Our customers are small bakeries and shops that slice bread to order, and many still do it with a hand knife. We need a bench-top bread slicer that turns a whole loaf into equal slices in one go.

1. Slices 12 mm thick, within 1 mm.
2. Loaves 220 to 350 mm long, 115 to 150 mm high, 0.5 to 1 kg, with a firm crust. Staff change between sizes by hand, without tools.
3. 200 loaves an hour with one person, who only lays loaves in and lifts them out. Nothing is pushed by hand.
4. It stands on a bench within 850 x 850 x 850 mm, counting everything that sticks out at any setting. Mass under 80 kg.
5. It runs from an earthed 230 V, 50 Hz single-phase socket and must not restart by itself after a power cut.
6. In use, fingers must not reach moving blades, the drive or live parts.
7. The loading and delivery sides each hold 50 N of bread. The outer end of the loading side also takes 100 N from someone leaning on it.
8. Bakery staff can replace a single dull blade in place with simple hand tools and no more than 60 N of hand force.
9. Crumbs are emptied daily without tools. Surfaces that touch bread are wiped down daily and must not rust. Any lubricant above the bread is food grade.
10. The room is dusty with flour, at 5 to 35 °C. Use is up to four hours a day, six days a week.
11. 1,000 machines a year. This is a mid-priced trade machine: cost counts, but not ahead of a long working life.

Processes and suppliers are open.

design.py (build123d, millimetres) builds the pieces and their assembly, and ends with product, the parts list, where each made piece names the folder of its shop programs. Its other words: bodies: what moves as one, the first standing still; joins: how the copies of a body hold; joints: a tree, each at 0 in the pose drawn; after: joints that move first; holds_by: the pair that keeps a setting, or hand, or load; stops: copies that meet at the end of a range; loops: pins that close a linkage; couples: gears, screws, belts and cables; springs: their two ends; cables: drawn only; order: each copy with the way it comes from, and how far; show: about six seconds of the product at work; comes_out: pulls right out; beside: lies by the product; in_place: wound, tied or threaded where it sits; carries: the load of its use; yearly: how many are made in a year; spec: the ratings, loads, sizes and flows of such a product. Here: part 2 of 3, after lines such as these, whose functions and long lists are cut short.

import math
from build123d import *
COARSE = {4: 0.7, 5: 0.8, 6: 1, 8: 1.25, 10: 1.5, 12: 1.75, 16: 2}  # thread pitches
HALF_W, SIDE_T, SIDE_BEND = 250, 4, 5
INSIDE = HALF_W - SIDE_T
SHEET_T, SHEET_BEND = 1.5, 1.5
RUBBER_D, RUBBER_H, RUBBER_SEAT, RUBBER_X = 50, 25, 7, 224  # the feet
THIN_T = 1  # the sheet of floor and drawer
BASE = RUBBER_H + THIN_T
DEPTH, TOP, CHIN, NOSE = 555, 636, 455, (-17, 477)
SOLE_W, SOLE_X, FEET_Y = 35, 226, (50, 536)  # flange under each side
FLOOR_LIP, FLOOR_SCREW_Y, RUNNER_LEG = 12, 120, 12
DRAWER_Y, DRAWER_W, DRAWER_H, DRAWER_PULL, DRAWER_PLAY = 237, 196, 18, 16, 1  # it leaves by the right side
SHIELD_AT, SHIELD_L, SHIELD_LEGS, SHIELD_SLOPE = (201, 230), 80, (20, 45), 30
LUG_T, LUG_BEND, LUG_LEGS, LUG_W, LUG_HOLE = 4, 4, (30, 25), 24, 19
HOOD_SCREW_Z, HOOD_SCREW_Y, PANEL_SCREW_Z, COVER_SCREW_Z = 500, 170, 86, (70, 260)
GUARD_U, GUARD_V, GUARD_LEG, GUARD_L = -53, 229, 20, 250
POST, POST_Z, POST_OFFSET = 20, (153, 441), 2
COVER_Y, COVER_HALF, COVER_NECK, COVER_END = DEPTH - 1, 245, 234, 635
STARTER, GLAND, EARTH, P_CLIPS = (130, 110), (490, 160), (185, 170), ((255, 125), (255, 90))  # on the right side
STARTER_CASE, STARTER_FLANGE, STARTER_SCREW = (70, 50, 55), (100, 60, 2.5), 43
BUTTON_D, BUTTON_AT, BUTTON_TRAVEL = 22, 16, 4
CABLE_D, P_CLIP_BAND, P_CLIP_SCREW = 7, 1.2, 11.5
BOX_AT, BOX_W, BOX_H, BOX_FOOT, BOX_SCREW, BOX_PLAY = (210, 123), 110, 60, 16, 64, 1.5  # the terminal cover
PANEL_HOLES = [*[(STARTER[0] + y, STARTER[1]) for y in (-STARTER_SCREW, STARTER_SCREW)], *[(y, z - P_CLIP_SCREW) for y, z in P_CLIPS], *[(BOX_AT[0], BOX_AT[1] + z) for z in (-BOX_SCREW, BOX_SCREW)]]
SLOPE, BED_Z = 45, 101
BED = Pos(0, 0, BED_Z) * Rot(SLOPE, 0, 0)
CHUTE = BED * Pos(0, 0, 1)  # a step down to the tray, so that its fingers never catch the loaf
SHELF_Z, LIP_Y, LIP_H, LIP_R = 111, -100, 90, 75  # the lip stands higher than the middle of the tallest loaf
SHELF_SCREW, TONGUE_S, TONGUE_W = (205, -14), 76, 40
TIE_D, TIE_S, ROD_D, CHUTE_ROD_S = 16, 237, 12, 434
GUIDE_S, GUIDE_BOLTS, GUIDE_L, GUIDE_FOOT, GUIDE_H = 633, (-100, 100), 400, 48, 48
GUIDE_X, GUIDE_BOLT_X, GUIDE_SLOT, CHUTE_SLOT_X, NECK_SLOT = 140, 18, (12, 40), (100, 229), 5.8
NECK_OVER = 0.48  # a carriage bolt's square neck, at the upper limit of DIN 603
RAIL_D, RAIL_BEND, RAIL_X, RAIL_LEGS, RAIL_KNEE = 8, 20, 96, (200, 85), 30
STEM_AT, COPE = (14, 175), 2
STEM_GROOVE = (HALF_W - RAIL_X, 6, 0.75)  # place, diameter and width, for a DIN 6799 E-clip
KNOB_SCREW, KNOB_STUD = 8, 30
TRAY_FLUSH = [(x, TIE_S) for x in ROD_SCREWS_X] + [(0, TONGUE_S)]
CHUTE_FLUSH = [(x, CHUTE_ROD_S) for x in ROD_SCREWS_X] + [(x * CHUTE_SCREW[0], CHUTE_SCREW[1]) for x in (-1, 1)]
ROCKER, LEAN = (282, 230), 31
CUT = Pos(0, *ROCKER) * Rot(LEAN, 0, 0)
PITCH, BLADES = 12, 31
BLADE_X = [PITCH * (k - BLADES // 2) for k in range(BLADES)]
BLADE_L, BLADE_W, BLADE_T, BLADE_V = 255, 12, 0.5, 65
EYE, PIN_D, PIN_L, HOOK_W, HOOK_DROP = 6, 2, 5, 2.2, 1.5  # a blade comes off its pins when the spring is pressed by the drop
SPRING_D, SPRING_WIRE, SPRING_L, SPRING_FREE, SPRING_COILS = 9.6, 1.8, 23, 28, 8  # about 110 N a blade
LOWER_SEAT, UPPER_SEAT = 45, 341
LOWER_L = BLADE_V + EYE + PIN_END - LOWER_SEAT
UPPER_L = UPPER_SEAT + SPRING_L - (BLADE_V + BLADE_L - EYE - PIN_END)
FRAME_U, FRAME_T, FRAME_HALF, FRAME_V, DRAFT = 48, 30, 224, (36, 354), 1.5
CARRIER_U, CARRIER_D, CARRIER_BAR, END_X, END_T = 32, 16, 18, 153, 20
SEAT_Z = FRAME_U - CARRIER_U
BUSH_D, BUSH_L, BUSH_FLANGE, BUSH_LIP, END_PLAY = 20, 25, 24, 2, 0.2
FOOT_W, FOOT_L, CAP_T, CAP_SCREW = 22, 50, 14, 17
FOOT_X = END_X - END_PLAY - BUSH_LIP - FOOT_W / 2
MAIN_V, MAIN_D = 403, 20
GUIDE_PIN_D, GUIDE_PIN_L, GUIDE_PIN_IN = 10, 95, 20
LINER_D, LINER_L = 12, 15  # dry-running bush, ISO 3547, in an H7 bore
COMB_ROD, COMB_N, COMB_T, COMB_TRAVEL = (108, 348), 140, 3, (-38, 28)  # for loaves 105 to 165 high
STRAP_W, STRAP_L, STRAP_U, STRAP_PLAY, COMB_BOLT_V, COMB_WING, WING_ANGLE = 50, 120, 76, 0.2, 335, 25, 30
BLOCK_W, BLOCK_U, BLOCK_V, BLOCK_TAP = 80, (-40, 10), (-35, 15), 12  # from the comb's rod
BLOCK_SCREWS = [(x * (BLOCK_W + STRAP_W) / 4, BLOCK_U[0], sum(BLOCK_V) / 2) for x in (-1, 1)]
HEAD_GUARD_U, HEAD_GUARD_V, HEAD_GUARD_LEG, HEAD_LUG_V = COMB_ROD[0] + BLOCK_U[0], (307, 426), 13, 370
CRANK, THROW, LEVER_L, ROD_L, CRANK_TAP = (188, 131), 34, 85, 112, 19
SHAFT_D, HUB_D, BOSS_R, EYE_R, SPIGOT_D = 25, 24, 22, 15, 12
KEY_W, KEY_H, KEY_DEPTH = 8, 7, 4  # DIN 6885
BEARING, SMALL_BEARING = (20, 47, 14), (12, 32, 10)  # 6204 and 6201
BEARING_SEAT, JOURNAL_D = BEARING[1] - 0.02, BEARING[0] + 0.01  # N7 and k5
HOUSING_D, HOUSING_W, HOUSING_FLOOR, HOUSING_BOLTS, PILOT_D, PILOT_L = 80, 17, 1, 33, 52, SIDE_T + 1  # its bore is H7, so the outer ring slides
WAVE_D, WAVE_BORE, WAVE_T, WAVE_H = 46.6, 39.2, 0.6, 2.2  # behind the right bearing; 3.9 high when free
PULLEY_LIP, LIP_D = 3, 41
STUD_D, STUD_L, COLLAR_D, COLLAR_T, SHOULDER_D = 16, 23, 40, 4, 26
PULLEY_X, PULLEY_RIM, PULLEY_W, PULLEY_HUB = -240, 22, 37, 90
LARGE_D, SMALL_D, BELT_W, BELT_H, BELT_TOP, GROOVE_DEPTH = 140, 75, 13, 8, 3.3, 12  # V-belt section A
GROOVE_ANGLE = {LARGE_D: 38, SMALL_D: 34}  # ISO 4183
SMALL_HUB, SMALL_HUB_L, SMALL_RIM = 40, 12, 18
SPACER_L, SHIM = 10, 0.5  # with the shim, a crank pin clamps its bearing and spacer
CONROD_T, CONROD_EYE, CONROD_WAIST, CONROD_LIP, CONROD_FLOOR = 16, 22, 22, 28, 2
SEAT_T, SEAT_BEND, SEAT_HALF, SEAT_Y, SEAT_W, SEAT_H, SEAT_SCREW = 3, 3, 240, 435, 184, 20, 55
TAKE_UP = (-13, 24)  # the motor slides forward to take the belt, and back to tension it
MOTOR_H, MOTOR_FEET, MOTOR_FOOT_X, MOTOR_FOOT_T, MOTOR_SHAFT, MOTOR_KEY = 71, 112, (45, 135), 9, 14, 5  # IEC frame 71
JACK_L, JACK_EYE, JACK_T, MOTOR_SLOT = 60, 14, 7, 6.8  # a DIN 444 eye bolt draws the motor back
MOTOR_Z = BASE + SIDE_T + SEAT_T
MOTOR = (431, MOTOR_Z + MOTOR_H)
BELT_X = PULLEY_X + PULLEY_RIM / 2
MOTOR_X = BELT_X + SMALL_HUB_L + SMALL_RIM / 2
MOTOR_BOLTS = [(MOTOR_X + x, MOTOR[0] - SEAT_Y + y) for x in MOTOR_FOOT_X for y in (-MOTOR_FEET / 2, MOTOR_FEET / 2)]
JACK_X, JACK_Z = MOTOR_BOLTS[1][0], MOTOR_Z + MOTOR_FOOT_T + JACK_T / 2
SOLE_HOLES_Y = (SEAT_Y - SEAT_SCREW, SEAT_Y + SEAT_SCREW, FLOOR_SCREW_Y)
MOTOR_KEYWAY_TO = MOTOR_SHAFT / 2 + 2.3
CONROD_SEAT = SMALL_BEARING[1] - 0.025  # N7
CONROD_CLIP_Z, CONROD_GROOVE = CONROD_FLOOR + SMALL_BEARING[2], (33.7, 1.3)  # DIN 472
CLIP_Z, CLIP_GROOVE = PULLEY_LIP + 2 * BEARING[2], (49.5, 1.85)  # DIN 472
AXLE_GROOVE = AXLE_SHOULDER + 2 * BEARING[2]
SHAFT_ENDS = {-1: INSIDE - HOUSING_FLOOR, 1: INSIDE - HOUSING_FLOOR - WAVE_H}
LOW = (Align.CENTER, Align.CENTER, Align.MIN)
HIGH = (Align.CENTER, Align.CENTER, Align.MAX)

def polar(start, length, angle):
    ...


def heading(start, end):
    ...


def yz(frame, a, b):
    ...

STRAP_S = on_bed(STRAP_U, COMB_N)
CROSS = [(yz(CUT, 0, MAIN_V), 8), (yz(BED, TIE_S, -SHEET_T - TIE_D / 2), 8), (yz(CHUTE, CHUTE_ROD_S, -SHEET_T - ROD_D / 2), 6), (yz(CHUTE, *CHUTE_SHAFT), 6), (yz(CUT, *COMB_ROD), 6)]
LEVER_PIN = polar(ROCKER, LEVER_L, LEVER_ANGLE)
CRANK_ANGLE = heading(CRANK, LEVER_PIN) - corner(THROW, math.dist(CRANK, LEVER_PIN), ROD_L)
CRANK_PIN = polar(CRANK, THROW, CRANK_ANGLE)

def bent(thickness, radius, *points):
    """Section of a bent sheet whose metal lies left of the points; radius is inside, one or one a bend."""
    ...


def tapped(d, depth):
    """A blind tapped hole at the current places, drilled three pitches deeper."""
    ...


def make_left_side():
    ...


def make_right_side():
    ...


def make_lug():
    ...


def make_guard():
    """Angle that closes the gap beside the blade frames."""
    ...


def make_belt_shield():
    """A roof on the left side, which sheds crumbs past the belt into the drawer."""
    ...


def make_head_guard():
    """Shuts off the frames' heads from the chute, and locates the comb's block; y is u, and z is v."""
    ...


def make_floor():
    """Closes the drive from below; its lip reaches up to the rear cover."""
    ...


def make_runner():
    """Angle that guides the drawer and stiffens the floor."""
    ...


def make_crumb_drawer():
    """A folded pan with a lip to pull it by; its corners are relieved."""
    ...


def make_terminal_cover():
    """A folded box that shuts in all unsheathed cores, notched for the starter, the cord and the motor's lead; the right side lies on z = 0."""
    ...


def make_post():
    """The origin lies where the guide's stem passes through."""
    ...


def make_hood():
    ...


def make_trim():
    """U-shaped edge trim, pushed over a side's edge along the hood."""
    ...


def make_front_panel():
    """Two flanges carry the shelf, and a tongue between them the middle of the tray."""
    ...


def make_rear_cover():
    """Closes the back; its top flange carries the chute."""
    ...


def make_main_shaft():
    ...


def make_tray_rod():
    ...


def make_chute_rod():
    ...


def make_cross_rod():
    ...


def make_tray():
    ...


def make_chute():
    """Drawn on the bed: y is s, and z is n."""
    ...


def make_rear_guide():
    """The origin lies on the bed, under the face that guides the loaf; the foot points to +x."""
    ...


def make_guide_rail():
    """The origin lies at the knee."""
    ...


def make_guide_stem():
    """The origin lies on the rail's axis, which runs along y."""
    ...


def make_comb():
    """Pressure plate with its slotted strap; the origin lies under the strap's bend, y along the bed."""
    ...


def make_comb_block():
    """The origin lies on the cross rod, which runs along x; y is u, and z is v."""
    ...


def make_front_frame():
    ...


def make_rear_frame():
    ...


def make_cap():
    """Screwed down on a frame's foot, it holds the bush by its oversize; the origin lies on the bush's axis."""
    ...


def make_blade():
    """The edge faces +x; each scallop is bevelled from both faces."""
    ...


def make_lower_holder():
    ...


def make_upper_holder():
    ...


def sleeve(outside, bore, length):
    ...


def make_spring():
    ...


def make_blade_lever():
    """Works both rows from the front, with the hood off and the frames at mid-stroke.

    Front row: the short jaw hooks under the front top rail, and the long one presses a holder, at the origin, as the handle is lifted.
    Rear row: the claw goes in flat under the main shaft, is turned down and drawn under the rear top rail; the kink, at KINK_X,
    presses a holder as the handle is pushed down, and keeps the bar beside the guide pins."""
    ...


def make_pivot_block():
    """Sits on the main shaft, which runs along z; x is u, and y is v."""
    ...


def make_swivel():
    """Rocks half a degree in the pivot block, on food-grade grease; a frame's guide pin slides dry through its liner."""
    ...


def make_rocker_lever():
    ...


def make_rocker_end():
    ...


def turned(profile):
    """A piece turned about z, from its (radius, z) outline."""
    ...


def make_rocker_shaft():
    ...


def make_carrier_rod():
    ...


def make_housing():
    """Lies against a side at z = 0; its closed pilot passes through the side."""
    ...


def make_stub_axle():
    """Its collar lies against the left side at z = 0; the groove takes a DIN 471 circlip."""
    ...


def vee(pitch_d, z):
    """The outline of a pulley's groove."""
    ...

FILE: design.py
def make_large_pulley():
    rim, bore, groove = LARGE_D / 2 + BELT_TOP, BEARING_SEAT / 2, CLIP_GROOVE[0] / 2
    with BuildPart() as pulley:
        add(turned([(LIP_D / 2, 0), (rim, 0), *vee(LARGE_D, PULLEY_RIM / 2), (rim, PULLEY_RIM), (PULLEY_HUB / 2, PULLEY_RIM), (PULLEY_HUB / 2, PULLEY_W), (bore + 0.5, PULLEY_W), (bore, PULLEY_W - 0.5),
                    (bore, CLIP_Z + CLIP_GROOVE[1]), (groove, CLIP_Z + CLIP_GROOVE[1]), (groove, CLIP_Z), (bore, CLIP_Z), (bore, PULLEY_LIP), (LIP_D / 2, PULLEY_LIP)]))
        with Locations((THROW, 0, PULLEY_W)):
            tapped(10, CRANK_TAP)
    return pulley.part

def make_small_pulley():
    rim, width = SMALL_D / 2 + BELT_TOP, SMALL_HUB_L + SMALL_RIM
    with BuildPart() as pulley:
        add(turned([(MOTOR_SHAFT / 2, 0), (SMALL_HUB / 2, 0), (SMALL_HUB / 2, SMALL_HUB_L), (rim, SMALL_HUB_L), *vee(SMALL_D, width - SMALL_RIM / 2), (rim, width), (MOTOR_SHAFT / 2, width)]))
        Box(MOTOR_KEYWAY_TO, MOTOR_KEY, width, align=(Align.MIN, Align.CENTER, Align.MIN), mode=Mode.SUBTRACT)
        with Locations(Pos(0, 0, SMALL_HUB_L / 2) * Rot(-90, 0, 0)):
            Cylinder(3, SMALL_HUB, align=LOW, mode=Mode.SUBTRACT)  # tapped M6
    return pulley.part


def make_connecting_rod():
    with BuildPart() as rod:
        with BuildSketch() as plan:
            with Locations((ROD_L / 2, 0)):
                Rectangle(ROD_L, CONROD_WAIST)
            with Locations((0, 0), (ROD_L, 0)):
                Circle(CONROD_EYE)
            fillet([v for v in plan.vertices() if abs(v.Y) > 1], 20)
        extrude(amount=CONROD_T)
        with Locations((0, 0, CONROD_T), (ROD_L, 0, CONROD_T)):
            CounterBoreHole(CONROD_LIP / 2, CONROD_SEAT / 2, CONROD_T - CONROD_FLOOR)
        with Locations((0, 0, CONROD_CLIP_Z), (ROD_L, 0, CONROD_CLIP_Z)):
            Cylinder(CONROD_GROOVE[0] / 2, CONROD_GROOVE[1], align=LOW, mode=Mode.SUBTRACT)
    return rod.part


def make_motor_seat():
    """A channel across the sides' flanges; the motor slides in its slots, which keep the bolts from turning."""
    with BuildPart() as seat:
        with BuildSketch(Plane.YZ):
            add(bent(SEAT_T, SEAT_BEND, (-SEAT_W / 2, SEAT_H), (-SEAT_W / 2, 0), (SEAT_W / 2, 0), (SEAT_W / 2, SEAT_H)))
        extrude(amount=SEAT_HALF, both=True)
        with BuildSketch():
            with GridLocations(2 * SOLE_X, 2 * SEAT_SCREW, 2, 2):
                Circle(3)
            with Locations([(x, y + sum(TAKE_UP) / 2) for x, y in MOTOR_BOLTS]):
                Rectangle(MOTOR_SLOT, TAKE_UP[1] - TAKE_UP[0] + MOTOR_SLOT)
        extrude(amount=SEAT_T, mode=Mode.SUBTRACT)
        with BuildSketch(Plane.XZ.offset(-SEAT_W / 2)):
            SlotCenterPoint((JACK_X, SEAT_H), (JACK_X, JACK_Z - BASE - SIDE_T), MOTOR_SLOT)
        extrude(amount=SEAT_T, mode=Mode.SUBTRACT)
    return seat.part


# ---------------------------------------------------------------- bought parts


def make_screw(d, length, head, height, key, shape):
    """shape: "button", "cap", "flush" (countersunk) or "grub"; key is across the flats."""
    top = 0 if shape in ("flush", "grub") else height
    with BuildPart() as screw:
        Cylinder(d / 2, length, align=HIGH)
        chamfer(screw.edges().sort_by(Axis.Z)[0], 0.1 * d)
        if shape == "flush":
            Cone(d / 2, head / 2, height, align=HIGH)
        elif shape == "cap":
            Cylinder(head / 2, height, align=LOW)
        elif shape == "button":
            with BuildSketch(Plane.XZ):
                with BuildLine():
                    Polyline((0.35 * d, height), (0, height), (0, 0), (head / 2, 0), (head / 2, 0.15 * height))
                    RadiusArc((head / 2, 0.15 * height), (0.35 * d, height), -0.75 * d)
                make_face()
            revolve()
        with Locations((0, 0, top - d / 2)):
            add(hexagon(key, d / 2), mode=Mode.SUBTRACT)
    return screw.part


def hexagon(across, height):
    with BuildPart() as prism:
        with BuildSketch():
            RegularPolygon(across / 2, 6, major_radius=False)
        extrude(amount=height)
    return prism.part


def make_nut(d, across, height, locking=0):
    """locking: the height over a nylon insert."""
    with BuildPart() as nut:
        add(hexagon(across, height))
        if locking:
            with Locations((0, 0, height)):
                Cone(0.47 * across, 0.4 * across, locking - height, align=LOW)
        Hole(d / 2)
    return nut.part


def make_dome_nut():
    with BuildPart() as nut:
        Cylinder(11.4, 32, align=LOW)
        fillet(nut.edges().sort_by(Axis.Z)[-1], 11)
        add(hexagon(24, 12.8))
        Cylinder(STUD_D / 2, 19.2, align=LOW, mode=Mode.SUBTRACT)
    return nut.part


def make_weld_nut():
    with BuildPart() as nut:
        Box(9, 9, 3.5, align=HIGH)
        Hole(2)
    return nut.part


def make_carriage_bolt(d, length, head, height, neck):
    with BuildPart() as bolt:
        with BuildSketch(Plane.XZ):
            with BuildLine():
                Polyline((head / 2, 0), (0, 0), (0, height))
                TangentArc((0, height), (head / 2, 0), tangent=(1, 0))
            make_face()
        revolve()
        Box(d + NECK_OVER, d + NECK_OVER, neck, align=HIGH)
        Cylinder(d / 2, length, align=HIGH)
    return bolt.part


def make_eye_bolt():
    """The eye lies at the origin, on the y axis."""
    with BuildPart() as bolt:
        Cylinder(JACK_EYE / 2, JACK_T, rotation=(90, 0, 0))
        Cylinder(3, JACK_L, align=HIGH)
        with Locations(Plane.XZ):
            Hole(3.05)
    return bolt.part


def make_wave_washer():
    rise = (WAVE_H - WAVE_T) / 2
    rims = [Edge.make_spline([(*polar((0, 0), d / 2, a), rise + rise * math.cos(math.radians(3 * a))) for a in range(0, 360, 10)], periodic=True) for d in (WAVE_BORE, WAVE_D)]
    with BuildPart() as washer:
        extrude(Face.make_surface_from_curves(*rims), amount=WAVE_T, dir=(0, 0, 1))
    return washer.part


def make_shoulder_screw():
    with BuildPart() as screw:
        add(turned([(0, -16), (5, -16), (5, -3), (4, -3), (4, 0), (6, 0), (6, 20), (9, 20), (9, 28), (0, 28)]))
        with Locations((0, 0, 23)):
            add(hexagon(6, 5), mode=Mode.SUBTRACT)
    return screw.part


def make_knob(d, height, hub, hub_h, bore, depth):
    """A six-pointed star knob, DIN 6336; the bore is its threaded bush, or holds its stud."""
    with BuildPart() as knob:
        with BuildSketch(Plane.XY.offset(hub_h)) as star:
            Circle(0.5 * d)
            with PolarLocations(0.78 * d, 6):
                Circle(0.37 * d, mode=Mode.SUBTRACT)
            fillet(star.vertices(), 0.02 * d)
        extrude(amount=height - hub_h)
        Cone(hub / 2, 0.6 * hub, hub_h, align=LOW)
        Cylinder(bore / 2, depth, align=LOW, mode=Mode.SUBTRACT)
    return knob.part


def make_knob_stud():
    r = KNOB_SCREW / 2
    return turned([(0, -KNOB_STUD), (r - 0.8, -KNOB_STUD), (r, 0.8 - KNOB_STUD), (r, 0), (4.5, 0), (4.5, 14), (0, 14)])


def make_bush():
    """The flange stands on z = 0."""
    return turned([(CARRIER_D / 2, BUSH_LIP), (CARRIER_D / 2, BUSH_LIP - BUSH_L), (BUSH_D / 2, BUSH_LIP - BUSH_L), (BUSH_D / 2, 0), (BUSH_FLANGE / 2, 0), (BUSH_FLANGE / 2, BUSH_LIP)])


def make_circlip(outside, bore, thickness):
    with BuildPart() as clip:
        add(sleeve(outside, bore, thickness))
        Box(outside / 7, outside, thickness, align=(Align.CENTER, Align.MIN, Align.MIN), mode=Mode.SUBTRACT)
    return clip.part


def make_e_clip():
    with BuildPart() as clip:
        add(sleeve(12, STEM_GROOVE[1], 0.7))
        Box(7, 5.3, 0.7, align=(Align.MIN, Align.CENTER, Align.MIN), mode=Mode.SUBTRACT)
    return clip.part


def make_key():
    with BuildPart() as key:
        with BuildSketch(Plane.YZ):
            SlotOverall(END_T, KEY_W, rotation=90)
        extrude(amount=KEY_H)
    return key.part

def make_foot():
    return turned([(3.2, 0), (3.2, -RUBBER_SEAT), (6.5, -RUBBER_SEAT), (6.5, -RUBBER_H), (RUBBER_D / 2 - 3, -RUBBER_H), (RUBBER_D / 2, 0)])


def make_belt():
    """Runs round the large pulley at the origin and the small one along +x."""
    span, r1, r2 = math.dist(CRANK, MOTOR), LARGE_D / 2, SMALL_D / 2
    way = math.degrees(math.acos((r1 - r2) / span))
    a, b = polar((0, 0), r1, way), polar((span, 0), r2, way)
    narrow = BELT_W / 2 - BELT_H * math.tan(math.radians(GROOVE_ANGLE[LARGE_D] / 2))
    with BuildPart() as belt:
        with BuildLine() as path:
            Line(a, b)
            ThreePointArc(b, (span + r2, 0), (b[0], -b[1]))
            Line((b[0], -b[1]), (a[0], -a[1]))
            ThreePointArc((a[0], -a[1]), (-r1, 0), a)
        with BuildSketch(Plane(a, x_dir=a, z_dir=Vector(b) - Vector(a))):
            Polygon((BELT_TOP, -BELT_W / 2), (BELT_TOP, BELT_W / 2), (BELT_TOP - BELT_H, narrow), (BELT_TOP - BELT_H, -narrow), align=None)
        sweep(path=path.wire())
    return belt.part


def make_motor():
    """Stands on z = 0; the shaft leaves its shoulder at x = 0 toward -x."""
    axis = Plane.YZ.shift_origin((0, 0, MOTOR_H))
    with BuildPart() as motor:
        with Locations(axis):
            add(turned([(7.1, 1), (28, 1), (28, 7), (63, 7), (63, 19), (61, 19), (61, 158), (69, 158), (69, 206), (62, 213), (0, 213), (0, 62), (7.1, 62)]))
        with BuildSketch(axis.offset(19)):
            with PolarLocations(62, 18, 90):
                Rectangle(14, 2.5)
        extrude(amount=139)
        with Locations((90, 0)):
            with GridLocations(0, 102, 1, 2):
                Box(111, 30, MOTOR_FOOT_T, align=LOW)
            with GridLocations(0, 82, 1, 2):
                Box(111, 10, 36, align=LOW)
        with Locations((78, 0, MOTOR_H + 55)):
            Box(94, 94, 57, align=LOW)  # terminal box with the run capacitor
        with Locations(Pos(125, 0, MOTOR_H + 95) * Rot(0, 90, 0)):
            Cylinder(9.5, 20, align=LOW)  # its gland
        with Locations([(x, y) for x in MOTOR_FOOT_X for y in (-MOTOR_FEET / 2, MOTOR_FEET / 2)]):
            Hole(3.5, MOTOR_FOOT_T)
    return motor.part


def make_motor_shaft():
    with BuildPart() as shaft:
        with Locations((0, 0, -60)):
            Cylinder(MOTOR_SHAFT / 2, 90, align=LOW)
        with Locations((0, 0, 15)):
            Box(9, MOTOR_KEY, 20, align=(Align.MIN, Align.CENTER, Align.CENTER))
    return shaft.part

def make_starter():
    """The flange lies on the side at z = 0; the closed case behind it takes the cores through its grommets."""
    with BuildPart() as starter:
        with BuildSketch():
            RectangleRounded(*STARTER_CASE[:2], 2)
        extrude(amount=-STARTER_CASE[2])
        with BuildSketch():
            RectangleRounded(*STARTER_FLANGE[:2], 5)
            with GridLocations(2 * STARTER_SCREW, 0, 2, 1):
                Circle(2.25, mode=Mode.SUBTRACT)
        extrude(amount=STARTER_FLANGE[2])
        with GridLocations(2 * BUTTON_AT, 0, 2, 1):
            Cylinder(BUTTON_D / 2 + 3, 10, align=LOW)
            Cylinder(BUTTON_D / 2 + 0.1, 10, align=LOW, mode=Mode.SUBTRACT)
    return starter.part


def make_button(height):
    return turned([(0, BUTTON_TRAVEL), (BUTTON_D / 2, BUTTON_TRAVEL), (BUTTON_D / 2, height - 1), (BUTTON_D / 2 - 1, height), (0, height)])


def make_p_clip():
    """Lies on z = 0; the cable runs along y."""
    r = CABLE_D / 2
    with BuildPart() as clip:
        with BuildSketch(Plane.XZ):
            Rectangle(P_CLIP_SCREW + 5, 2 * P_CLIP_BAND, align=(Align.MIN, Align.MIN))
            with Locations((0, r + P_CLIP_BAND)):
                Circle(r + P_CLIP_BAND)
                Circle(r, mode=Mode.SUBTRACT)
        extrude(amount=5, both=True)
        with Locations((P_CLIP_SCREW, 0)):
            Hole(2.2)
    return clip.part


def make_gland():
    with BuildPart() as gland:
        add(turned([(CABLE_D / 2, -10), (8, -10), (8, 0), (7.6, 0), (7.6, 5.5), (10.6, 7), (10.6, 20), (7.6, 25), (CABLE_D / 2, 25)]))
        add(make_nut(CABLE_D, 19, 3.5))
    return gland.part


def make_ring_terminal():
    with BuildPart() as terminal:
        with BuildSketch():
            Circle(4.75)
            Rectangle(9, 3.4, align=(Align.MIN, Align.CENTER))
            Circle(2.65, mode=Mode.SUBTRACT)
        extrude(amount=0.8)
        with Locations(Pos(7.3, 0, 2) * Rot(0, 90, 0)):
            Cylinder(2, 10, align=LOW)
    return terminal.part


def make_plug():
    with BuildPart() as plug:
        add(turned([(0, 0), (18.4, 0), (18.4, 17.5), (19.75, 17.5), (19.75, 21.5), (9, 38), (6.5, 38), (5, 62), (0, 62)]))
        with GridLocations(19, 0, 2, 1):
            Cylinder(2.4, 19, align=HIGH)
    return plug.part


# ---------------------------------------------------------------- places

HANDS = (-1, 1)  # left, right


def across(x, point, way=1, turn=0):
    """A place at x and (y, z) whose z axis runs along x; its own x axis is turned from y toward z."""
    return Plane((x, *point), x_dir=(0, *polar((0, 0), 1, turn)), z_dir=(way, 0, 0)).location


def on_side(hand, point, facing):
    """The place of an angle on a side's inner face; its free leg faces that way."""
    return Plane((hand * INSIDE, *point), x_dir=(-hand, 0, 0), z_dir=(0, *polar((0, 0), 1, facing))).location


LUG_SPOTS = [((NOSE[0] + SHEET_T, HOOD_SCREW_Z), 180), ((HOOD_SCREW_Y, TOP - SHEET_T), 90), ((0, PANEL_SCREW_Z), 180), *[((COVER_Y - SHEET_T, z), 0) for z in COVER_SCREW_Z], (yz(CUT, HEAD_GUARD_U - SHEET_T, HEAD_LUG_V), LEAN)]
LUGS = [on_side(hand, *spot) for hand in HANDS for spot in LUG_SPOTS]
FRAMES = [CUT * Rot(0, 0, turn) * Pos(0, FRAME_U) * Rot(90, 0, 0) for turn in (180, 0)]  # front, rear
FEET = [frame * Pos(x * FOOT_X, 0, SEAT_Z) for frame in FRAMES for x in HANDS]
ROW = BLADE_X[::2] + BLADE_X[1::2]  # the front frame's blades, then the rear frame's
GUIDES = [CHUTE * Pos(hand * GUIDE_X, GUIDE_S) * Rot(0, 0, 90 - 90 * hand) for hand in HANDS]
GUIDE_CLAMPS = [guide * Pos(GUIDE_BOLT_X, s) for guide in GUIDES for s in GUIDE_BOLTS]
FRONT_KNOBS = [Pos(hand * (INSIDE - POST / 2), STEM_AT[0] - RAIL_D / 2 - KNOB_STUD, STEM_AT[1]) * Rot(90, 0, 0) for hand in HANDS]
FLUSH = [BED * Pos(point) for point in TRAY_FLUSH] + [CHUTE * Pos(point) for point in CHUTE_FLUSH]
SHELF_SCREWS = [Pos(hand * SHELF_SCREW[0], SHELF_SCREW[1], SHELF_Z) for hand in HANDS]
HOUSINGS = [across(hand * INSIDE, ROCKER, -hand, 90 + 90 * hand) for hand in HANDS]
ENDS = [across(x, ROCKER, turn=LEAN) for x in (-END_X - END_T, END_X)]
CARRIERS = [yz(CUT, u, 0) for u in (-CARRIER_U, CARRIER_U)]
SWIVELS = [yz(CUT, u, MAIN_V) for u in (-CARRIER_U, CARRIER_U)]
PULLEY = across(PULLEY_X, CRANK, turn=CRANK_ANGLE)
CONROD_X = PULLEY_X + PULLEY_W + SPACER_L
CRANK_PINS = [across(PULLEY_X + PULLEY_W, CRANK_PIN), across(-END_X - END_T, LEVER_PIN, -1)]
BEARINGS = [across(hand * end, ROCKER, -hand) for hand, end in SHAFT_ENDS.items()] + [PULLEY * Pos(0, 0, PULLEY_LIP + z) for z in (0, BEARING[2])]
ROD_BEARINGS = [across(CONROD_X, pin) for pin in (CRANK_PIN, LEVER_PIN)]
SOLE_HOLES = [[Pos(hand * x, y, RUBBER_H) for hand in HANDS for y in ys] for x, ys in ((RUBBER_X, FEET_Y), (SOLE_X, SOLE_HOLES_Y[:2]), (SOLE_X, [FLOOR_SCREW_Y]))]  # under the floor: of the feet, of the motor seat, its own
MOTOR_SHAFT_AT = across(MOTOR_X, MOTOR, -1, 90)
MOTOR_FIXINGS = [Pos(x, SEAT_Y + y, MOTOR_Z) for x, y in MOTOR_BOLTS]
MOTOR_WASHERS = [place * Pos(0, 0, MOTOR_FOOT_T + JACK_T) for place in MOTOR_FIXINGS] + [Pos(JACK_X, SEAT_Y + SEAT_W / 2, JACK_Z) * Rot(-90, 0, 0)]  # the last is the jack's
COMB_CLAMP = CUT * Pos(0, STRAP_U - COMB_T, COMB_BOLT_V) * Rot(-90, 0, 0)
COMB_GRIP = COMB_ROD[0] + BLOCK_U[1] - STRAP_U + COMB_T
STARTER_AT = across(HALF_W, STARTER)
PANEL_GRIPS = [(HALF_W + STARTER_FLANGE[2], INSIDE)] * 2 + [(HALF_W, INSIDE - 2 * P_CLIP_BAND)] * 2 + [(HALF_W, INSIDE - THIN_T)] * 2  # under the heads and under the nuts
EARTH_TURNS = (-45, -90)
EARTHS = [across(INSIDE - 6.1 * k, EARTH, -1, EARTH_TURNS[k]) for k in range(2)]  # the cord's earth, then the motor's, each under a nut of its own
PLUG_AT = Pos(100, 600, 19.75) * Rot(0, 90, 0)
FLIP = Rot(180, 0, 0)

if __name__ == "__main__":
    lug, guard, post, trim, cross_rod, foot = make_lug(), make_guard(), make_post(), make_trim(), make_cross_rod(), make_foot()
    rear_guide, rail, stem = make_rear_guide(), make_guide_rail(), make_guide_stem()
    blade, lower, upper, spring = make_blade(), make_lower_holder(), make_upper_holder(), make_spring()
    cap, bush, swivel, carrier, housing, key = make_cap(), make_bush(), make_swivel(), make_carrier_rod(), make_housing(), make_key()
    blade_pin, guide_pin = sleeve(PIN_D, 1.2, PIN_L), turned([(0, 0), (GUIDE_PIN_D / 2, 0), (GUIDE_PIN_D / 2, GUIDE_PIN_L - 1), (GUIDE_PIN_D / 2 - 1, GUIDE_PIN_L), (0, GUIDE_PIN_L)])
    inner, outer = sleeve(28.6, BEARING[0], BEARING[2]), sleeve(BEARING[1], 29.2, BEARING[2])
    small_inner, small_outer = sleeve(18.4, SMALL_BEARING[0], SMALL_BEARING[2]), sleeve(SMALL_BEARING[1], 19, SMALL_BEARING[2])
    crank_pin, spacer, ring = make_shoulder_screw(), sleeve(18, 12.2, SPACER_L), make_ring_terminal()
    button8, runner, liner = make_screw(8, 12, 14, 4.4, 5, "button"), make_runner(), sleeve(LINER_D, GUIDE_PIN_D + 0.03, LINER_L)
    button5, long5 = (make_screw(5, length, 9.5, 2.75, 3, "button") for length in (16, 20))
    button6, housing_screw, foot_screw = (make_screw(6, length, 10.5, 3.3, 4, "button") for length in (12, 16, 25))
    cover_screw, shelf_screw, panel_screw = (make_screw(4, length, 7.6, 2.2, 2.5, "button") for length in (6, 8, 12))
    flush, cap_screw, motor_bolt = make_screw(4, 10, 8.96, 2.48, 2.5, "flush"), make_screw(6, 30, 10, 6, 5, "cap"), make_carriage_bolt(6, 30, 14.2, 3.6, 2.7)
    grub6, grub8 = make_screw(6, 10, 0, 0, 3, "grub"), make_screw(8, 10, 0, 0, 4, "grub")
    nut4, nut5, nut6, nut12 = (make_nut(*size) for size in ((4, 7, 3.2, 5), (5, 8, 4.7, 6.2), (6, 10, 5.2, 7), (12, 18, 10.8, 14.4)))
    weld_nut, washer6, washer8 = make_weld_nut(), sleeve(12, 6.4, 1.6), sleeve(16, 8.4, 1.6)
    star, star_stud, guide_knob, guide_bolt = make_knob(40, 26, 14, 13, 9, 14), make_knob_stud(), make_knob(25, 16, 12, 8, 5, 9), make_carriage_bolt(5, 12, 13, 3, 3.5)
    assembly = Compound(children=[
        Pos(-HALF_W, 0, 0) * make_left_side(),  # Left side-1
        Pos(HALF_W, 0, 0) * make_right_side(),  # Right side-1
        *[place * lug for place in LUGS],  # Lug
        *[on_side(hand, yz(CUT, GUARD_U, GUARD_V), LEAN + 180) * guard for hand in HANDS],  # Guard
        *[Pos(hand * (INSIDE - POST / 2), *STEM_AT) * post for hand in HANDS],  # Post
        *[place * foot for place in SOLE_HOLES[0]],  # Foot
        *[place * Pos(0, 0, -RUBBER_SEAT) * FLIP * foot_screw for place in SOLE_HOLES[0]],  # Foot screw
        *[place * Pos(0, 0, THIN_T + SIDE_T) * nut6 for place in SOLE_HOLES[0]],  # Foot nut
        Pos(0, 0, RUBBER_H) * make_floor(),  # Floor-1
        *[place * FLIP * button5 for place in SOLE_HOLES[2]],  # Floor screw
        *[place * Pos(0, 0, THIN_T + SIDE_T) * nut5 for place in SOLE_HOLES[2]],  # Floor nut
        *[Pos(0, DRAWER_Y, BASE) * Rot(0, 0, turn) * Pos(0, DRAWER_W / 2 + DRAWER_PLAY) * runner for turn in (180, 0)],  # Runner
        Pos(0, DRAWER_Y, BASE) * make_crumb_drawer(),  # Crumb drawer-1
        Pos(-INSIDE, *SHIELD_AT) * make_belt_shield(),  # Belt shield-1
        across(0, CROSS[0][0]) * make_main_shaft(),  # Main shaft-1
        across(0, CROSS[1][0], turn=90 + SLOPE) * make_tray_rod(),  # Tray rod-1
        across(0, CROSS[2][0], turn=90 + SLOPE) * make_chute_rod(),  # Chute rod-1
        *[across(0, point) * cross_rod for point, _ in CROSS[3:]],  # Cross rod
        *[across(hand * HALF_W, point, hand) * button8 for hand in HANDS for point, _ in CROSS[:2]],  # Shaft screw
        *[across(hand * HALF_W, point, hand) * button6 for hand in HANDS for point, _ in CROSS[2:]],  # Rod screw
        Pos() * make_hood(),  # Hood-1
        *[Pos(hand * (HALF_W - SIDE_T / 2), 0, 0) * trim for hand in HANDS],  # Trim
        Pos() * make_front_panel(),  # Front panel-1
        Pos() * make_rear_cover(),  # Rear cover-1
        *[place * Pos(LUG_HOLE, 0, SHEET_T) * cover_screw for place in LUGS],  # Cover screw
        Pos() * make_tray(),  # Tray-1
        CHUTE * make_chute(),  # Chute-1
        *[place * flush for place in FLUSH],  # Bed screw
        *[place * shelf_screw for place in SHELF_SCREWS],  # Shelf screw
        *[place * Pos(0, 0, -2 * SHEET_T) * weld_nut for place in (*SHELF_SCREWS, FLUSH[3], *FLUSH[7:])],  # Weld nut
        *[place * rear_guide for place in GUIDES],  # Rear guide
        *[place * Pos(0, 0, -SHEET_T) * FLIP * guide_bolt for place in GUIDE_CLAMPS],  # Guide bolt
        *[place * Pos(0, 0, SHEET_T) * washer8 for place in GUIDE_CLAMPS],  # Guide washer
        *[place * Pos(0, 0, SHEET_T + 1.6) * guide_knob for place in GUIDE_CLAMPS],  # Guide knob
        *[Pos(hand * RAIL_X, *polar(STEM_AT, -RAIL_KNEE, SLOPE)) * rail for hand in HANDS],  # Guide rail
        *[Pos(hand * RAIL_X, *STEM_AT) * Rot(SLOPE, 0, 0) * Rot(0, 0, 90 - 90 * hand) * stem for hand in HANDS],  # Guide stem
        *[across(hand * HALF_W, STEM_AT, hand, -90) * make_e_clip() for hand in HANDS],  # Stem clip
        *[place * star for place in FRONT_KNOBS],  # Star knob
        *[place * star_stud for place in FRONT_KNOBS],  # Knob stud
        BED * Pos(0, STRAP_S, COMB_N) * make_comb(),  # Comb-1
        CUT * Pos(0, *COMB_ROD) * make_comb_block(),  # Comb block-1
        CUT * make_head_guard(),  # Head guard-1
        *[CUT * Pos(0, *COMB_ROD) * Pos(point) * Rot(90, 0, 0) * Pos(0, 0, SHEET_T) * panel_screw for point in BLOCK_SCREWS],  # Block screw
        COMB_CLAMP * FLIP * make_carriage_bolt(6, 55, 16, 3.5, 4),  # Comb bolt-1
        COMB_CLAMP * Pos(0, 0, COMB_GRIP) * washer6,  # Comb washer-1
        COMB_CLAMP * Pos(0, 0, COMB_GRIP + 1.6) * make_knob(32, 21, 12, 10, 6, 12),  # Comb knob-1
        FRAMES[0] * make_front_frame(),  # Front frame-1
        FRAMES[1] * make_rear_frame(),  # Rear frame-1
        *[CUT * Pos(x, 0, BLADE_V + BLADE_L / 2) * Plane.YZ.location * blade for x in ROW],  # Blade
        *[CUT * Pos(x, 0, LOWER_SEAT) * lower for x in ROW],  # Lower holder
        *[CUT * Pos(x, 0, UPPER_SEAT + SPRING_L) * FLIP * upper for x in ROW],  # Upper holder
        *[CUT * Pos(x, 0, UPPER_SEAT) * spring for x in ROW],  # Spring
        *[across(x - PIN_L / 2, yz(CUT, 0, v)) * blade_pin for x in ROW for v in (BLADE_V + EYE, BLADE_V + BLADE_L - EYE)],  # Blade pin
        *[place * FLIP * cap for place in FEET],  # Cap

        *[place * Pos(0, v, -SEAT_Z) * FLIP * cap_screw for place in FEET for v in (-CAP_SCREW, CAP_SCREW)],  # Cap screw
        *[across(hand * (FOOT_X + FOOT_W / 2), point, hand) * bush for point in CARRIERS for hand in HANDS],  # Bush
        *[frame * Pos(0, FRAME_V[1] - GUIDE_PIN_IN, SEAT_Z) * Rot(-90, 0, 0) * guide_pin for frame in FRAMES],  # Guide pin
        across(0, CROSS[0][0], turn=LEAN) * make_pivot_block(),  # Pivot block-1
        *[across(0, point, turn=LEAN) * swivel for point in SWIVELS],  # Swivel
        *[CUT * Pos(0, u, MAIN_V - LINER_L / 2) * liner for u in (-CARRIER_U, CARRIER_U)],  # Liner
        *[frame * Pos(0, FRAME_V[1] - GUIDE_PIN_IN / 2, SEAT_Z - GUIDE_PIN_D / 2 - 10) * FLIP * grub6 for frame in FRAMES],  # Set screw
        CUT * Pos(0, 0, MAIN_V + MAIN_D / 2 + 10) * grub6,  # Set screw-3
        CUT * Pos(0, COMB_ROD[0], COMB_ROD[1] + ROD_D / 2 + 10) * grub6,  # Set screw-4
        MOTOR_SHAFT_AT * Pos(0, MOTOR_SHAFT / 2 + 10, SMALL_HUB_L / 2) * Rot(-90, 0, 0) * grub6,  # Set screw-5
        across(0, ROCKER, turn=LEAN) * make_rocker_shaft(),  # Rocker shaft-1
        ENDS[0] * make_rocker_lever(),  # Rocker lever-1
        ENDS[1] * make_rocker_end(),  # Rocker end-1
        *[place * Pos(HUB_D / 2 - KEY_DEPTH, 0, END_T / 2) * key for place in ENDS],  # Key
        *[place * Pos(0, HUB_D / 2 + 10, END_T / 2) * Rot(-90, 0, 0) * grub8 for place in ENDS],  # Rocker screw
        *[across(0, point) * carrier for point in CARRIERS],  # Carrier rod
        *[across(hand * (END_X + END_T), point, hand) * nut12 for hand in HANDS for point in CARRIERS],  # Carrier nut
        *[place * housing for place in HOUSINGS],  # Housing
        *[across(hand * HALF_W, polar(ROCKER, HOUSING_BOLTS, 90 + 120 * k), hand) * housing_screw for hand in HANDS for k in range(3)],  # Housing screw

        *[place * inner for place in BEARINGS],  # Inner ring
        *[place * outer for place in BEARINGS],  # Outer ring
        HOUSINGS[1] * Pos(0, 0, HOUSING_FLOOR) * make_wave_washer(),  # Wave washer-1
        across(-INSIDE, CRANK) * make_stub_axle(),  # Stub axle-1
        across(-HALF_W, CRANK, -1) * sleeve(40, 17, 3),  # Axle washer-1
        across(-HALF_W - 3, CRANK, -1) * make_dome_nut(),  # Dome nut-1
        across(AXLE_GROOVE - INSIDE, CRANK) * make_circlip(24.2, 19, 1.2),  # Shaft circlip-1
        PULLEY * make_large_pulley(),  # Large pulley-1
        PULLEY * Pos(0, 0, CLIP_Z) * make_circlip(CLIP_GROOVE[0], 41, 1.75),  # Bore circlip-1
        across(CONROD_X - CONROD_FLOOR, CRANK_PIN, turn=heading(CRANK_PIN, LEVER_PIN)) * make_connecting_rod(),  # Connecting rod-1
        *[place * small_inner for place in ROD_BEARINGS],  # Rod inner ring
        *[place * small_outer for place in ROD_BEARINGS],  # Rod outer ring
        *[place * Pos(0, 0, SMALL_BEARING[2]) * make_circlip(CONROD_GROOVE[0], 27.3, 1.2) for place in ROD_BEARINGS],  # Rod circlip
        *[place * Pos(0, 0, SHIM) * crank_pin for place in CRANK_PINS],  # Crank pin
        *[place * Pos(0, 0, SPACER_L + SMALL_BEARING[2]) * sleeve(18, 12.1, SHIM) for place in CRANK_PINS],  # Shim
        *[place * spacer for place in CRANK_PINS],  # Spacer
        Pos(0, SEAT_Y, BASE + SIDE_T) * make_motor_seat(),  # Motor seat-1
        *[place * Pos(0, 0, THIN_T + SIDE_T + SEAT_T) * button5 for place in SOLE_HOLES[1]],  # Seat screw
        *[place * FLIP * nut5 for place in SOLE_HOLES[1]],  # Seat nut
        Pos(MOTOR_X, MOTOR[0], MOTOR_Z) * make_motor(),  # Motor-1
        MOTOR_SHAFT_AT * make_motor_shaft(),  # Motor shaft-1
        *[place * Pos(0, 0, -SEAT_T) * FLIP * motor_bolt for place in MOTOR_FIXINGS],  # Motor bolt
        *[MOTOR_FIXINGS[k] * Pos(0, 0, MOTOR_FOOT_T) * sleeve(12, 6.4, JACK_T) for k in (0, 2, 3)],  # Motor spacer
        MOTOR_FIXINGS[1] * Pos(0, 0, JACK_Z - MOTOR_Z) * Rot(90, 0, 0) * make_eye_bolt(),  # Jack bolt-1
        *[place * washer6 for place in MOTOR_WASHERS],  # Motor washer
        *[place * Pos(0, 0, 1.6) * nut6 for place in MOTOR_WASHERS],  # Motor nut
        MOTOR_SHAFT_AT * make_small_pulley(),  # Small pulley-1
        across(BELT_X, CRANK, turn=heading(CRANK, MOTOR)) * make_belt(),  # Belt-1
        STARTER_AT * make_starter(),  # Starter-1
        STARTER_AT * Pos(BUTTON_AT, 0) * make_button(10),  # Start button-1
        STARTER_AT * Pos(-BUTTON_AT, 0) * make_button(15),  # Stop button-1
        *[across(INSIDE, point, -1, -90) * make_p_clip() for point in P_CLIPS],  # Cable clip
        across(INSIDE, BOX_AT) * make_terminal_cover(),  # Terminal cover-1
        *[across(x, point) * panel_screw for point, (x, _) in zip(PANEL_HOLES, PANEL_GRIPS)],  # Panel screw
        *[across(x, point, -1) * nut4 for point, (_, x) in zip(PANEL_HOLES, PANEL_GRIPS)],  # Panel nut
        across(HALF_W, GLAND) * make_gland(),  # Gland-1
        across(INSIDE, GLAND, -1) * make_nut(16, 22, 5),  # Gland nut-1
        across(HALF_W, EARTH) * long5,  # Earth screw-1
        *[place * sleeve(10, 5.3, 0.6) for place in EARTHS],  # Lock washer
        *[place * Pos(0, 0, 0.6) * ring for place in EARTHS],  # Ring terminal
        *[place * Pos(0, 0, 1.4) * make_nut(5, 8, 4.7) for place in EARTHS],  # Earth nut
        PLUG_AT * make_plug(),  # Plug-1
        Pos(-190, DEPTH + 80) * make_blade_lever(),  # Blade lever-1
    ])


def copies(name, first, last=None):
    return [f"{name}-{k}" for k in range(first, (last or first) + 1)]


def made(name, material, finish):
    return {name: {"folder": name.lower().replace(" ", "_"), "material": material, "finish": finish}}


def bought(name, what, finish="stainless steel", material=None, grams=None, thread=None, **more):
    """thread: male, diameter, pitch, and the two z between which it runs."""
    piece = {"bought": what, "finish": finish, **more}
    if material:
        piece |= {"material": material, "grams": grams}
    if thread:
        male, d, pitch, a, b = thread
        piece["threads"] = [{"male": male, "d": d, "pitch": pitch, "from": [0, 0, a], "to": [0, 0, b]}]
    return {name: piece}


def put(names, way, travel):
    return {"put": names, "from": way, "travel": travel}


def minus(way):
    return [-c for c in way]


def times(way, length):
    return [length * c for c in way]


X, Y, Z = [1, 0, 0], [0, 1, 0], [0, 0, 1]
U, V, S, N = ([0, *polar((0, 0), 1, angle)] for angle in (LEAN, LEAN + 90, SLOPE, SLOPE + 90))
FRONT_BLADES = len(BLADE_X[::2])
ROWS = [(1, FRONT_BLADES), (FRONT_BLADES + 1, BLADES)]
FRAME_NAMES = ("Front frame-1", "Rear frame-1")


def holders(end, first, last):
    """Each holder at the lower (0) or upper (1) end of these blades, with its pin."""
    return [(f"{('Lower', 'Upper')[end]} holder-{k}", f"Blade pin-{2 * k - 1 + end}") for k in range(first, last + 1)]


def loaded_frame(k):
    """The steps that load the front (0) or rear (1) frame on the bench; the blades are hooked on while their springs are pressed."""
    lower, upper = (holders(end, *ROWS[k]) for end in (0, 1))
    return [
        {"put": [FRAME_NAMES[k]]},
        *[put([f"@{holder}"], minus(V), LOWER_L + 2) for holder, _ in lower],
        put(copies("Spring", *ROWS[k]), V, SPRING_L),
        *[put([f"@{holder}"], V, UPPER_L + 2) for holder, _ in upper],
        {"put": copies("Blade", *ROWS[k]), "path": [times(V, -HOOK_DROP), times(U, 70)], "aside": {c: times(V, -2 * HOOK_DROP) for pair in upper for c in pair}},
    ]


def frame_body(k):
    return [FRAME_NAMES[k], *copies("Blade", *ROWS[k]), *copies("Spring", *ROWS[k]), *[c for end in (0, 1) for pair in holders(end, *ROWS[k]) for c in pair],
            *copies("Cap", 2 * k + 1, 2 * k + 2), *copies("Cap screw", 4 * k + 1, 4 * k + 4), *copies("Bush", 2 * k + 1, 2 * k + 2), f"Guide pin-{k + 1}", f"Set screw-{k + 1}"]


def fitted_side(k):
    """The steps that weld up the left (0) or right (1) side and give it its bearing's housing."""
    name, inward = ("Left side-1", "Right side-1")[k], times(X, 1 - 2 * k)
    return [
        {"put": [name]},
        put([*copies("Lug", len(LUG_SPOTS) * k + 1, len(LUG_SPOTS) * (k + 1)), f"Guard-{k + 1}", f"Post-{k + 1}", *["Belt shield-1"] * (k == 0)], inward, 50),
        put([f"Housing-{k + 1}"], inward, 30),
        put(copies("Housing screw", 3 * k + 1, 3 * k + 3), minus(inward), 20),
    ]


def sole_screws(k):
    """The steps that screw feet, floor and motor seat to the left (0) or right (1) side."""
    feet, screws, nuts, seat_screws, seat_nuts = (copies(name, 2 * k + 1, 2 * k + 2) for name in ("Foot", "Foot screw", "Foot nut", "Seat screw", "Seat nut"))
    return [put(feet, minus(Z), 20), put([*screws, f"Floor screw-{k + 1}"], minus(Z), 45), put(seat_screws, Z, 18), put(seat_nuts, minus(Z), 12),
            *[{"put": [nut], "path": [times(Z, 14), times(Y, way * 150)]} for nut, way in zip([*nuts, f"Floor nut-{k + 1}"], (-1, 1, -1))]]


def cover_screws(*spots):
    return [f"Cover screw-{spot + first}" for first in (0, len(LUG_SPOTS)) for spot in spots]


def cable(d, finish, *through):
    return {"d": d, "finish": finish, "through": [["frame", list(point), way] for point, way in through]}


def core(colour, *through):
    return cable(2.6, f"{colour} plastic", *through)


CABLE_X = INSIDE - P_CLIP_BAND - CABLE_D / 2
CORD_END, LEAD_END = [(INSIDE - 20, STARTER[0] + 80, z) for _, z in P_CLIPS]  # where the sheaths of the cord and of the motor's lead end
MOTOR_GLAND = (MOTOR_X + 145, MOTOR[0], MOTOR[1] + 95)
TERMINALS = [[(INSIDE - x, STARTER[0] + STARTER_CASE[0] / 2, STARTER[1] + z) for x in (18, 30, 42)] for z in (12, -12)]  # of the supply; of the motor, and of the no-volt coil
RINGS = [tuple((place * Pos(8, 0, 2.6)).position) for place in EARTHS]
STAINLESS, BRUSHED, POLISHED = "stainless steel 304", "brushed stainless steel", "polished stainless steel"
MOTOR_NAME = "single-phase capacitor motor IEC 71 B3, 230 V 50 Hz 370 W 1370 rpm, with run capacitor, and thermal cut-out on terminals of its own"
STARTER_NAME = "two-pole push-button motor starter switch, flush mounting, 230 V, with no-volt release, coil terminal and 3 A thermal-magnetic circuit breaker"
GLAND_NAME = "nylon cable gland with strain relief, M16 x 1.5"
STAR_NAME = "star knob 40, M8x30 stainless stud, DIN 6336"

# Every sheet edge that a hand or a cable meets is deburred
product = {
    "name": "Bread slicer",
    "yearly": 1000,
    "pieces": {
        **{k: v for name in ("Left side", "Right side", "Lug", "Guard", "Post", "Front panel", "Rear cover", "Rear guide", "Comb", "Main shaft", "Tray rod", "Chute rod", "Cross rod",
                                "Floor", "Runner", "Crumb drawer", "Belt shield", "Head guard", "Terminal cover", "Blade lever") for k, v in made(name, STAINLESS, BRUSHED).items()},
        **{k: v for name in ("Hood", "Tray", "Chute", "Guide rail", "Guide stem") for k, v in made(name, STAINLESS, POLISHED).items()},
        **{k: v for name in ("Comb block", "Pivot block", "Cap", "Housing", "Connecting rod") for k, v in made(name, "aluminium 6061-T6", "aluminium").items()},
        **{k: v for name in ("Front frame", "Rear frame") for k, v in made(name, "aluminium A356", "aluminium").items()},
        **{k: v for name in ("Lower holder", "Upper holder") for k, v in made(name, "cold-heading steel C10C", "nickel").items()},
        **{k: v for name in ("Rocker lever", "Rocker end", "Motor seat") for k, v in made(name, "mild steel S235", "zinc steel").items()},
        **{k: v for name in ("Rocker shaft", "Carrier rod", "Stub axle") for k, v in made(name, "steel C45", "blackened steel").items()},
        **{k: v for name in ("Large pulley", "Small pulley") for k, v in made(name, "cast iron", "blackened steel").items()},
        **made("Blade", "stainless steel 420", "stainless steel"),
        **made("Spring", "stainless spring steel 301", "stainless steel"),
        **made("Swivel", "phosphor bronze", "bronze"),
        **bought("Shaft screw", "ISO7380 M8x12"),
        **bought("Rod screw", "ISO7380 M6x12"),
        **bought("Housing screw", "ISO7380 M6x16"),
        **bought("Foot screw", "ISO7380 M6x25"),
        **bought("Floor screw", "ISO7380 M5x16"),
        **bought("Seat screw", "ISO7380 M5x16"),
        **bought("Earth screw", "ISO7380 M5x20"),
        **bought("Cover screw", "ISO7380 M4x6"),
        **bought("Panel screw", "ISO7380 M4x12"),
        **bought("Block screw", "ISO7380 M4x12"),
        **bought("Shelf screw", "ISO7380 M4x8"),
        **bought("Bed screw", "ISO10642 M4x10"),
        **bought("Cap screw", "ISO4762 M6x30"),
        **bought("Set screw", "ISO4026 M6x10"),
        **bought("Rocker screw", "ISO4026 M8x10"),
        **bought("Motor nut", "ISO7040 M6"),
        **bought("Foot nut", "ISO7040 M6"),
        **bought("Floor nut", "ISO7040 M5"),
        **bought("Seat nut", "ISO7040 M5"),
        **bought("Panel nut", "ISO10511 M4"),
        **bought("Earth nut", "ISO4032 M5"),
        **bought("Carrier nut", "ISO7040 M12"),
        **bought("Dome nut", "DIN1587 M16"),
        **bought("Stem clip", "DIN6799 6"),
        **bought("Motor washer", "ISO7089 M6"),
        **bought("Comb washer", "ISO7089 M6"),
        **bought("Guide washer", "ISO7089 M8"),  # its hole clears the bolt's square neck
        **bought("Inner ring", "BEARING 6204", "steel"),
        **bought("Outer ring", "BEARING 6204", "steel"),
        **bought("Rod inner ring", "BEARING 6201", "steel"),
        **bought("Rod outer ring", "BEARING 6201", "steel"),
        **bought("Axle washer", "plain washer 17 x 40 x 3", material="stainless steel", grams=24),
        **bought("Weld nut", "square weld nut DIN 928 M4", material=STAINLESS, grams=2, thread=(False, 4, 0.7, 0, -3.5)),
        **bought("Guide bolt", "carriage bolt M5 x 12, DIN 603, A2", material="stainless steel", grams=3.5, thread=(True, 5, 0.8, -4, -12)),
        **bought("Comb bolt", "carriage bolt M6 x 55, DIN 603, A2", material="stainless steel", grams=15, thread=(True, 6, 1, -37, -55)),
        **bought("Motor bolt", "short-neck carriage bolt M6 x 30, ISO 8678, 8.8", "zinc steel", "zinc steel", 8.5, (True, 6, 1, -12, -30)),
        **bought("Jack bolt", "eye bolt M6 x 60, threaded to the eye, DIN 444 LB", "zinc steel", "zinc steel", 17, (True, 6, 1, -12, -JACK_L)),
        **bought("Motor spacer", "steel spacer sleeve 6.4 x 12 x 7", "zinc steel", "zinc steel", 4.4),  # lifts its nut over the seat's flange, for the spanner
        **bought("Guide knob", "star knob 25, M5 threaded bush", "black plastic", "pa6, glass-filled", 6, (False, 5, 0.8, 0, 9)),
        **bought("Comb knob", "star knob 32, M6 threaded bush", "black plastic", "pa6, glass-filled", 11, (False, 6, 1, 0, 12)),
        **bought("Star knob", STAR_NAME, "black plastic", "pa6, glass-filled", 16.5),
        **bought("Knob stud", STAR_NAME, material="stainless steel", grams=17, thread=(True, KNOB_SCREW, COARSE[KNOB_SCREW], 0, -KNOB_STUD)),
        **bought("Blade pin", "slotted spring pin ISO 8752 2 x 5, stainless", material="stainless spring steel 301", grams=0.08),
        **bought("Guide pin", "hardened and ground stainless shaft 10 f7 x 95", material="hardened stainless steel", grams=57),
        **bought("Liner", "wrapped composite bush 10 x 12 x 15", "tin-plated steel", "mild steel strip with sintered bronze and PTFE lining", 3.9),
        **bought("Wave washer", "wave spring washer for bearing 6204, 46.6 x 39.2 x 0.6, 90 N", "bright steel", "spring steel", 2.3, flexible=True),

        **bought("Bush", "flanged sintered bush 16 x 20 x 25, flange 24 x 2", "bronze", "sintered bronze, oil-soaked", 21),
        **bought("Key", "round-ended key 8 x 7 x 20, DIN 6885", "steel", "steel C45", 8),
        **bought("Crank pin", "shoulder screw 12 x 20, M10, ISO 7379, 12.9", "blackened steel", "alloy steel 12.9", 40, (True, 10, 1.5, -3, -16)),
        **bought("Spacer", "steel spacer sleeve 12.2 x 18 x 10", "zinc steel", "zinc steel", 11),
        **bought("Shim", "shim ring 12 x 18 x 0.5, steel, DIN 988", "steel", "steel strip, cold rolled", 0.55),
        **bought("Rod circlip", "circlip for a 32 mm bore, DIN 472", "blackened steel", "spring steel", 2.3, flexible=True),
        **bought("Shaft circlip", "circlip for a 20 mm shaft, DIN 471", "blackened steel", "spring steel", 1.3),
        **bought("Bore circlip", "circlip for a 47 mm bore, DIN 472", "blackened steel", "spring steel", 6.5, flexible=True),
        **bought("Belt", "V-belt A, 13 x 8, inside length 800", "black rubber", "rubber", 87, flexible=True),
        **bought("Trim", "U edge trim for 4 mm plate, cut to length", "black rubber", "rubber EPDM", 10),
        **bought("Foot", "rubber foot 50 x 25, screw hole M6, 60 kg", "black rubber", "rubber", 53),
        **bought("Motor", MOTOR_NAME, "grey paint", "aluminium", 6900),
        **bought("Motor shaft", MOTOR_NAME, "steel", "steel C45", 110),
        **bought("Starter", STARTER_NAME, "black plastic", "pa6", 190),
        **bought("Start button", STARTER_NAME, "green plastic", "pc", 2.5),
        **bought("Stop button", STARTER_NAME, "red plastic", "pc", 4),
        **bought("Cable clip", "nylon P-clip for a 7 mm cable, M4", "black plastic", "pa6", 0.7),
        **bought("Gland", GLAND_NAME, "black plastic", "pa6", 6.4, (True, 16, 1.5, 0, -10)),
        **bought("Gland nut", "gland locknut M16 x 1.5", "black plastic", "pa6", 1.3, (False, 16, 1.5, 0, 5)),
        **bought("Lock washer", "serrated lock washer M5, DIN 6798 A", material="stainless spring steel 301", grams=0.25),
        **bought("Ring terminal", "crimp ring terminal M5, 0.5-1.5 mm2", "tin", "copper, tinned", 0.8),
        **bought("Plug", "earthed mains plug CEE 7/7 on 2 m of cord 3 x 1 mm2", "black plastic", "pvc", 196),
    },
    "bodies": {
        "frame": ["Left side-1"],
        "motor": ["Motor shaft-1", "Small pulley-1", "Set screw-5"],
        "crank": ["Large pulley-1", "Outer ring-3", "Outer ring-4", "Bore circlip-1", "Crank pin-1", "Shim-1", "Spacer-1", "Rod inner ring-1"],
        "rod": ["Connecting rod-1", *copies("Rod outer ring", 1, 2), *copies("Rod circlip", 1, 2)],
        "rocker": ["Rocker shaft-1", "Rocker lever-1", "Rocker end-1", *copies("Key", 1, 2), *copies("Rocker screw", 1, 2), *copies("Carrier rod", 1, 2), *copies("Carrier nut", 1, 4), "Inner ring-1", "Inner ring-2", "Crank pin-2", "Shim-2", "Spacer-2", "Rod inner ring-2"],
        "front blades": frame_body(0),
        "rear blades": frame_body(1),
        "front swivel": ["Swivel-1", "Liner-1"],
        "rear swivel": ["Swivel-2", "Liner-2"],
        "drawer": ["Crumb drawer-1"],
        "comb": ["Comb-1"],
        "start": ["Start button-1"],
        "stop": ["Stop button-1"],
        **{f"{side} rail": [f"Guide rail-{k}", f"Guide stem-{k}", f"Stem clip-{k}"] for k, side in ((1, "left"), (2, "right"))},
        **{f"{side} knob": [f"Star knob-{k}", f"Knob stud-{k}"] for k, side in ((1, "left"), (2, "right"))},
        **{f"{side} guide": [f"Rear guide-{k}", *[c for name in ("Guide bolt", "Guide washer", "Guide knob") for c in copies(name, 2 * k - 1, 2 * k)]] for k, side in ((1, "left"), (2, "right"))},
    },
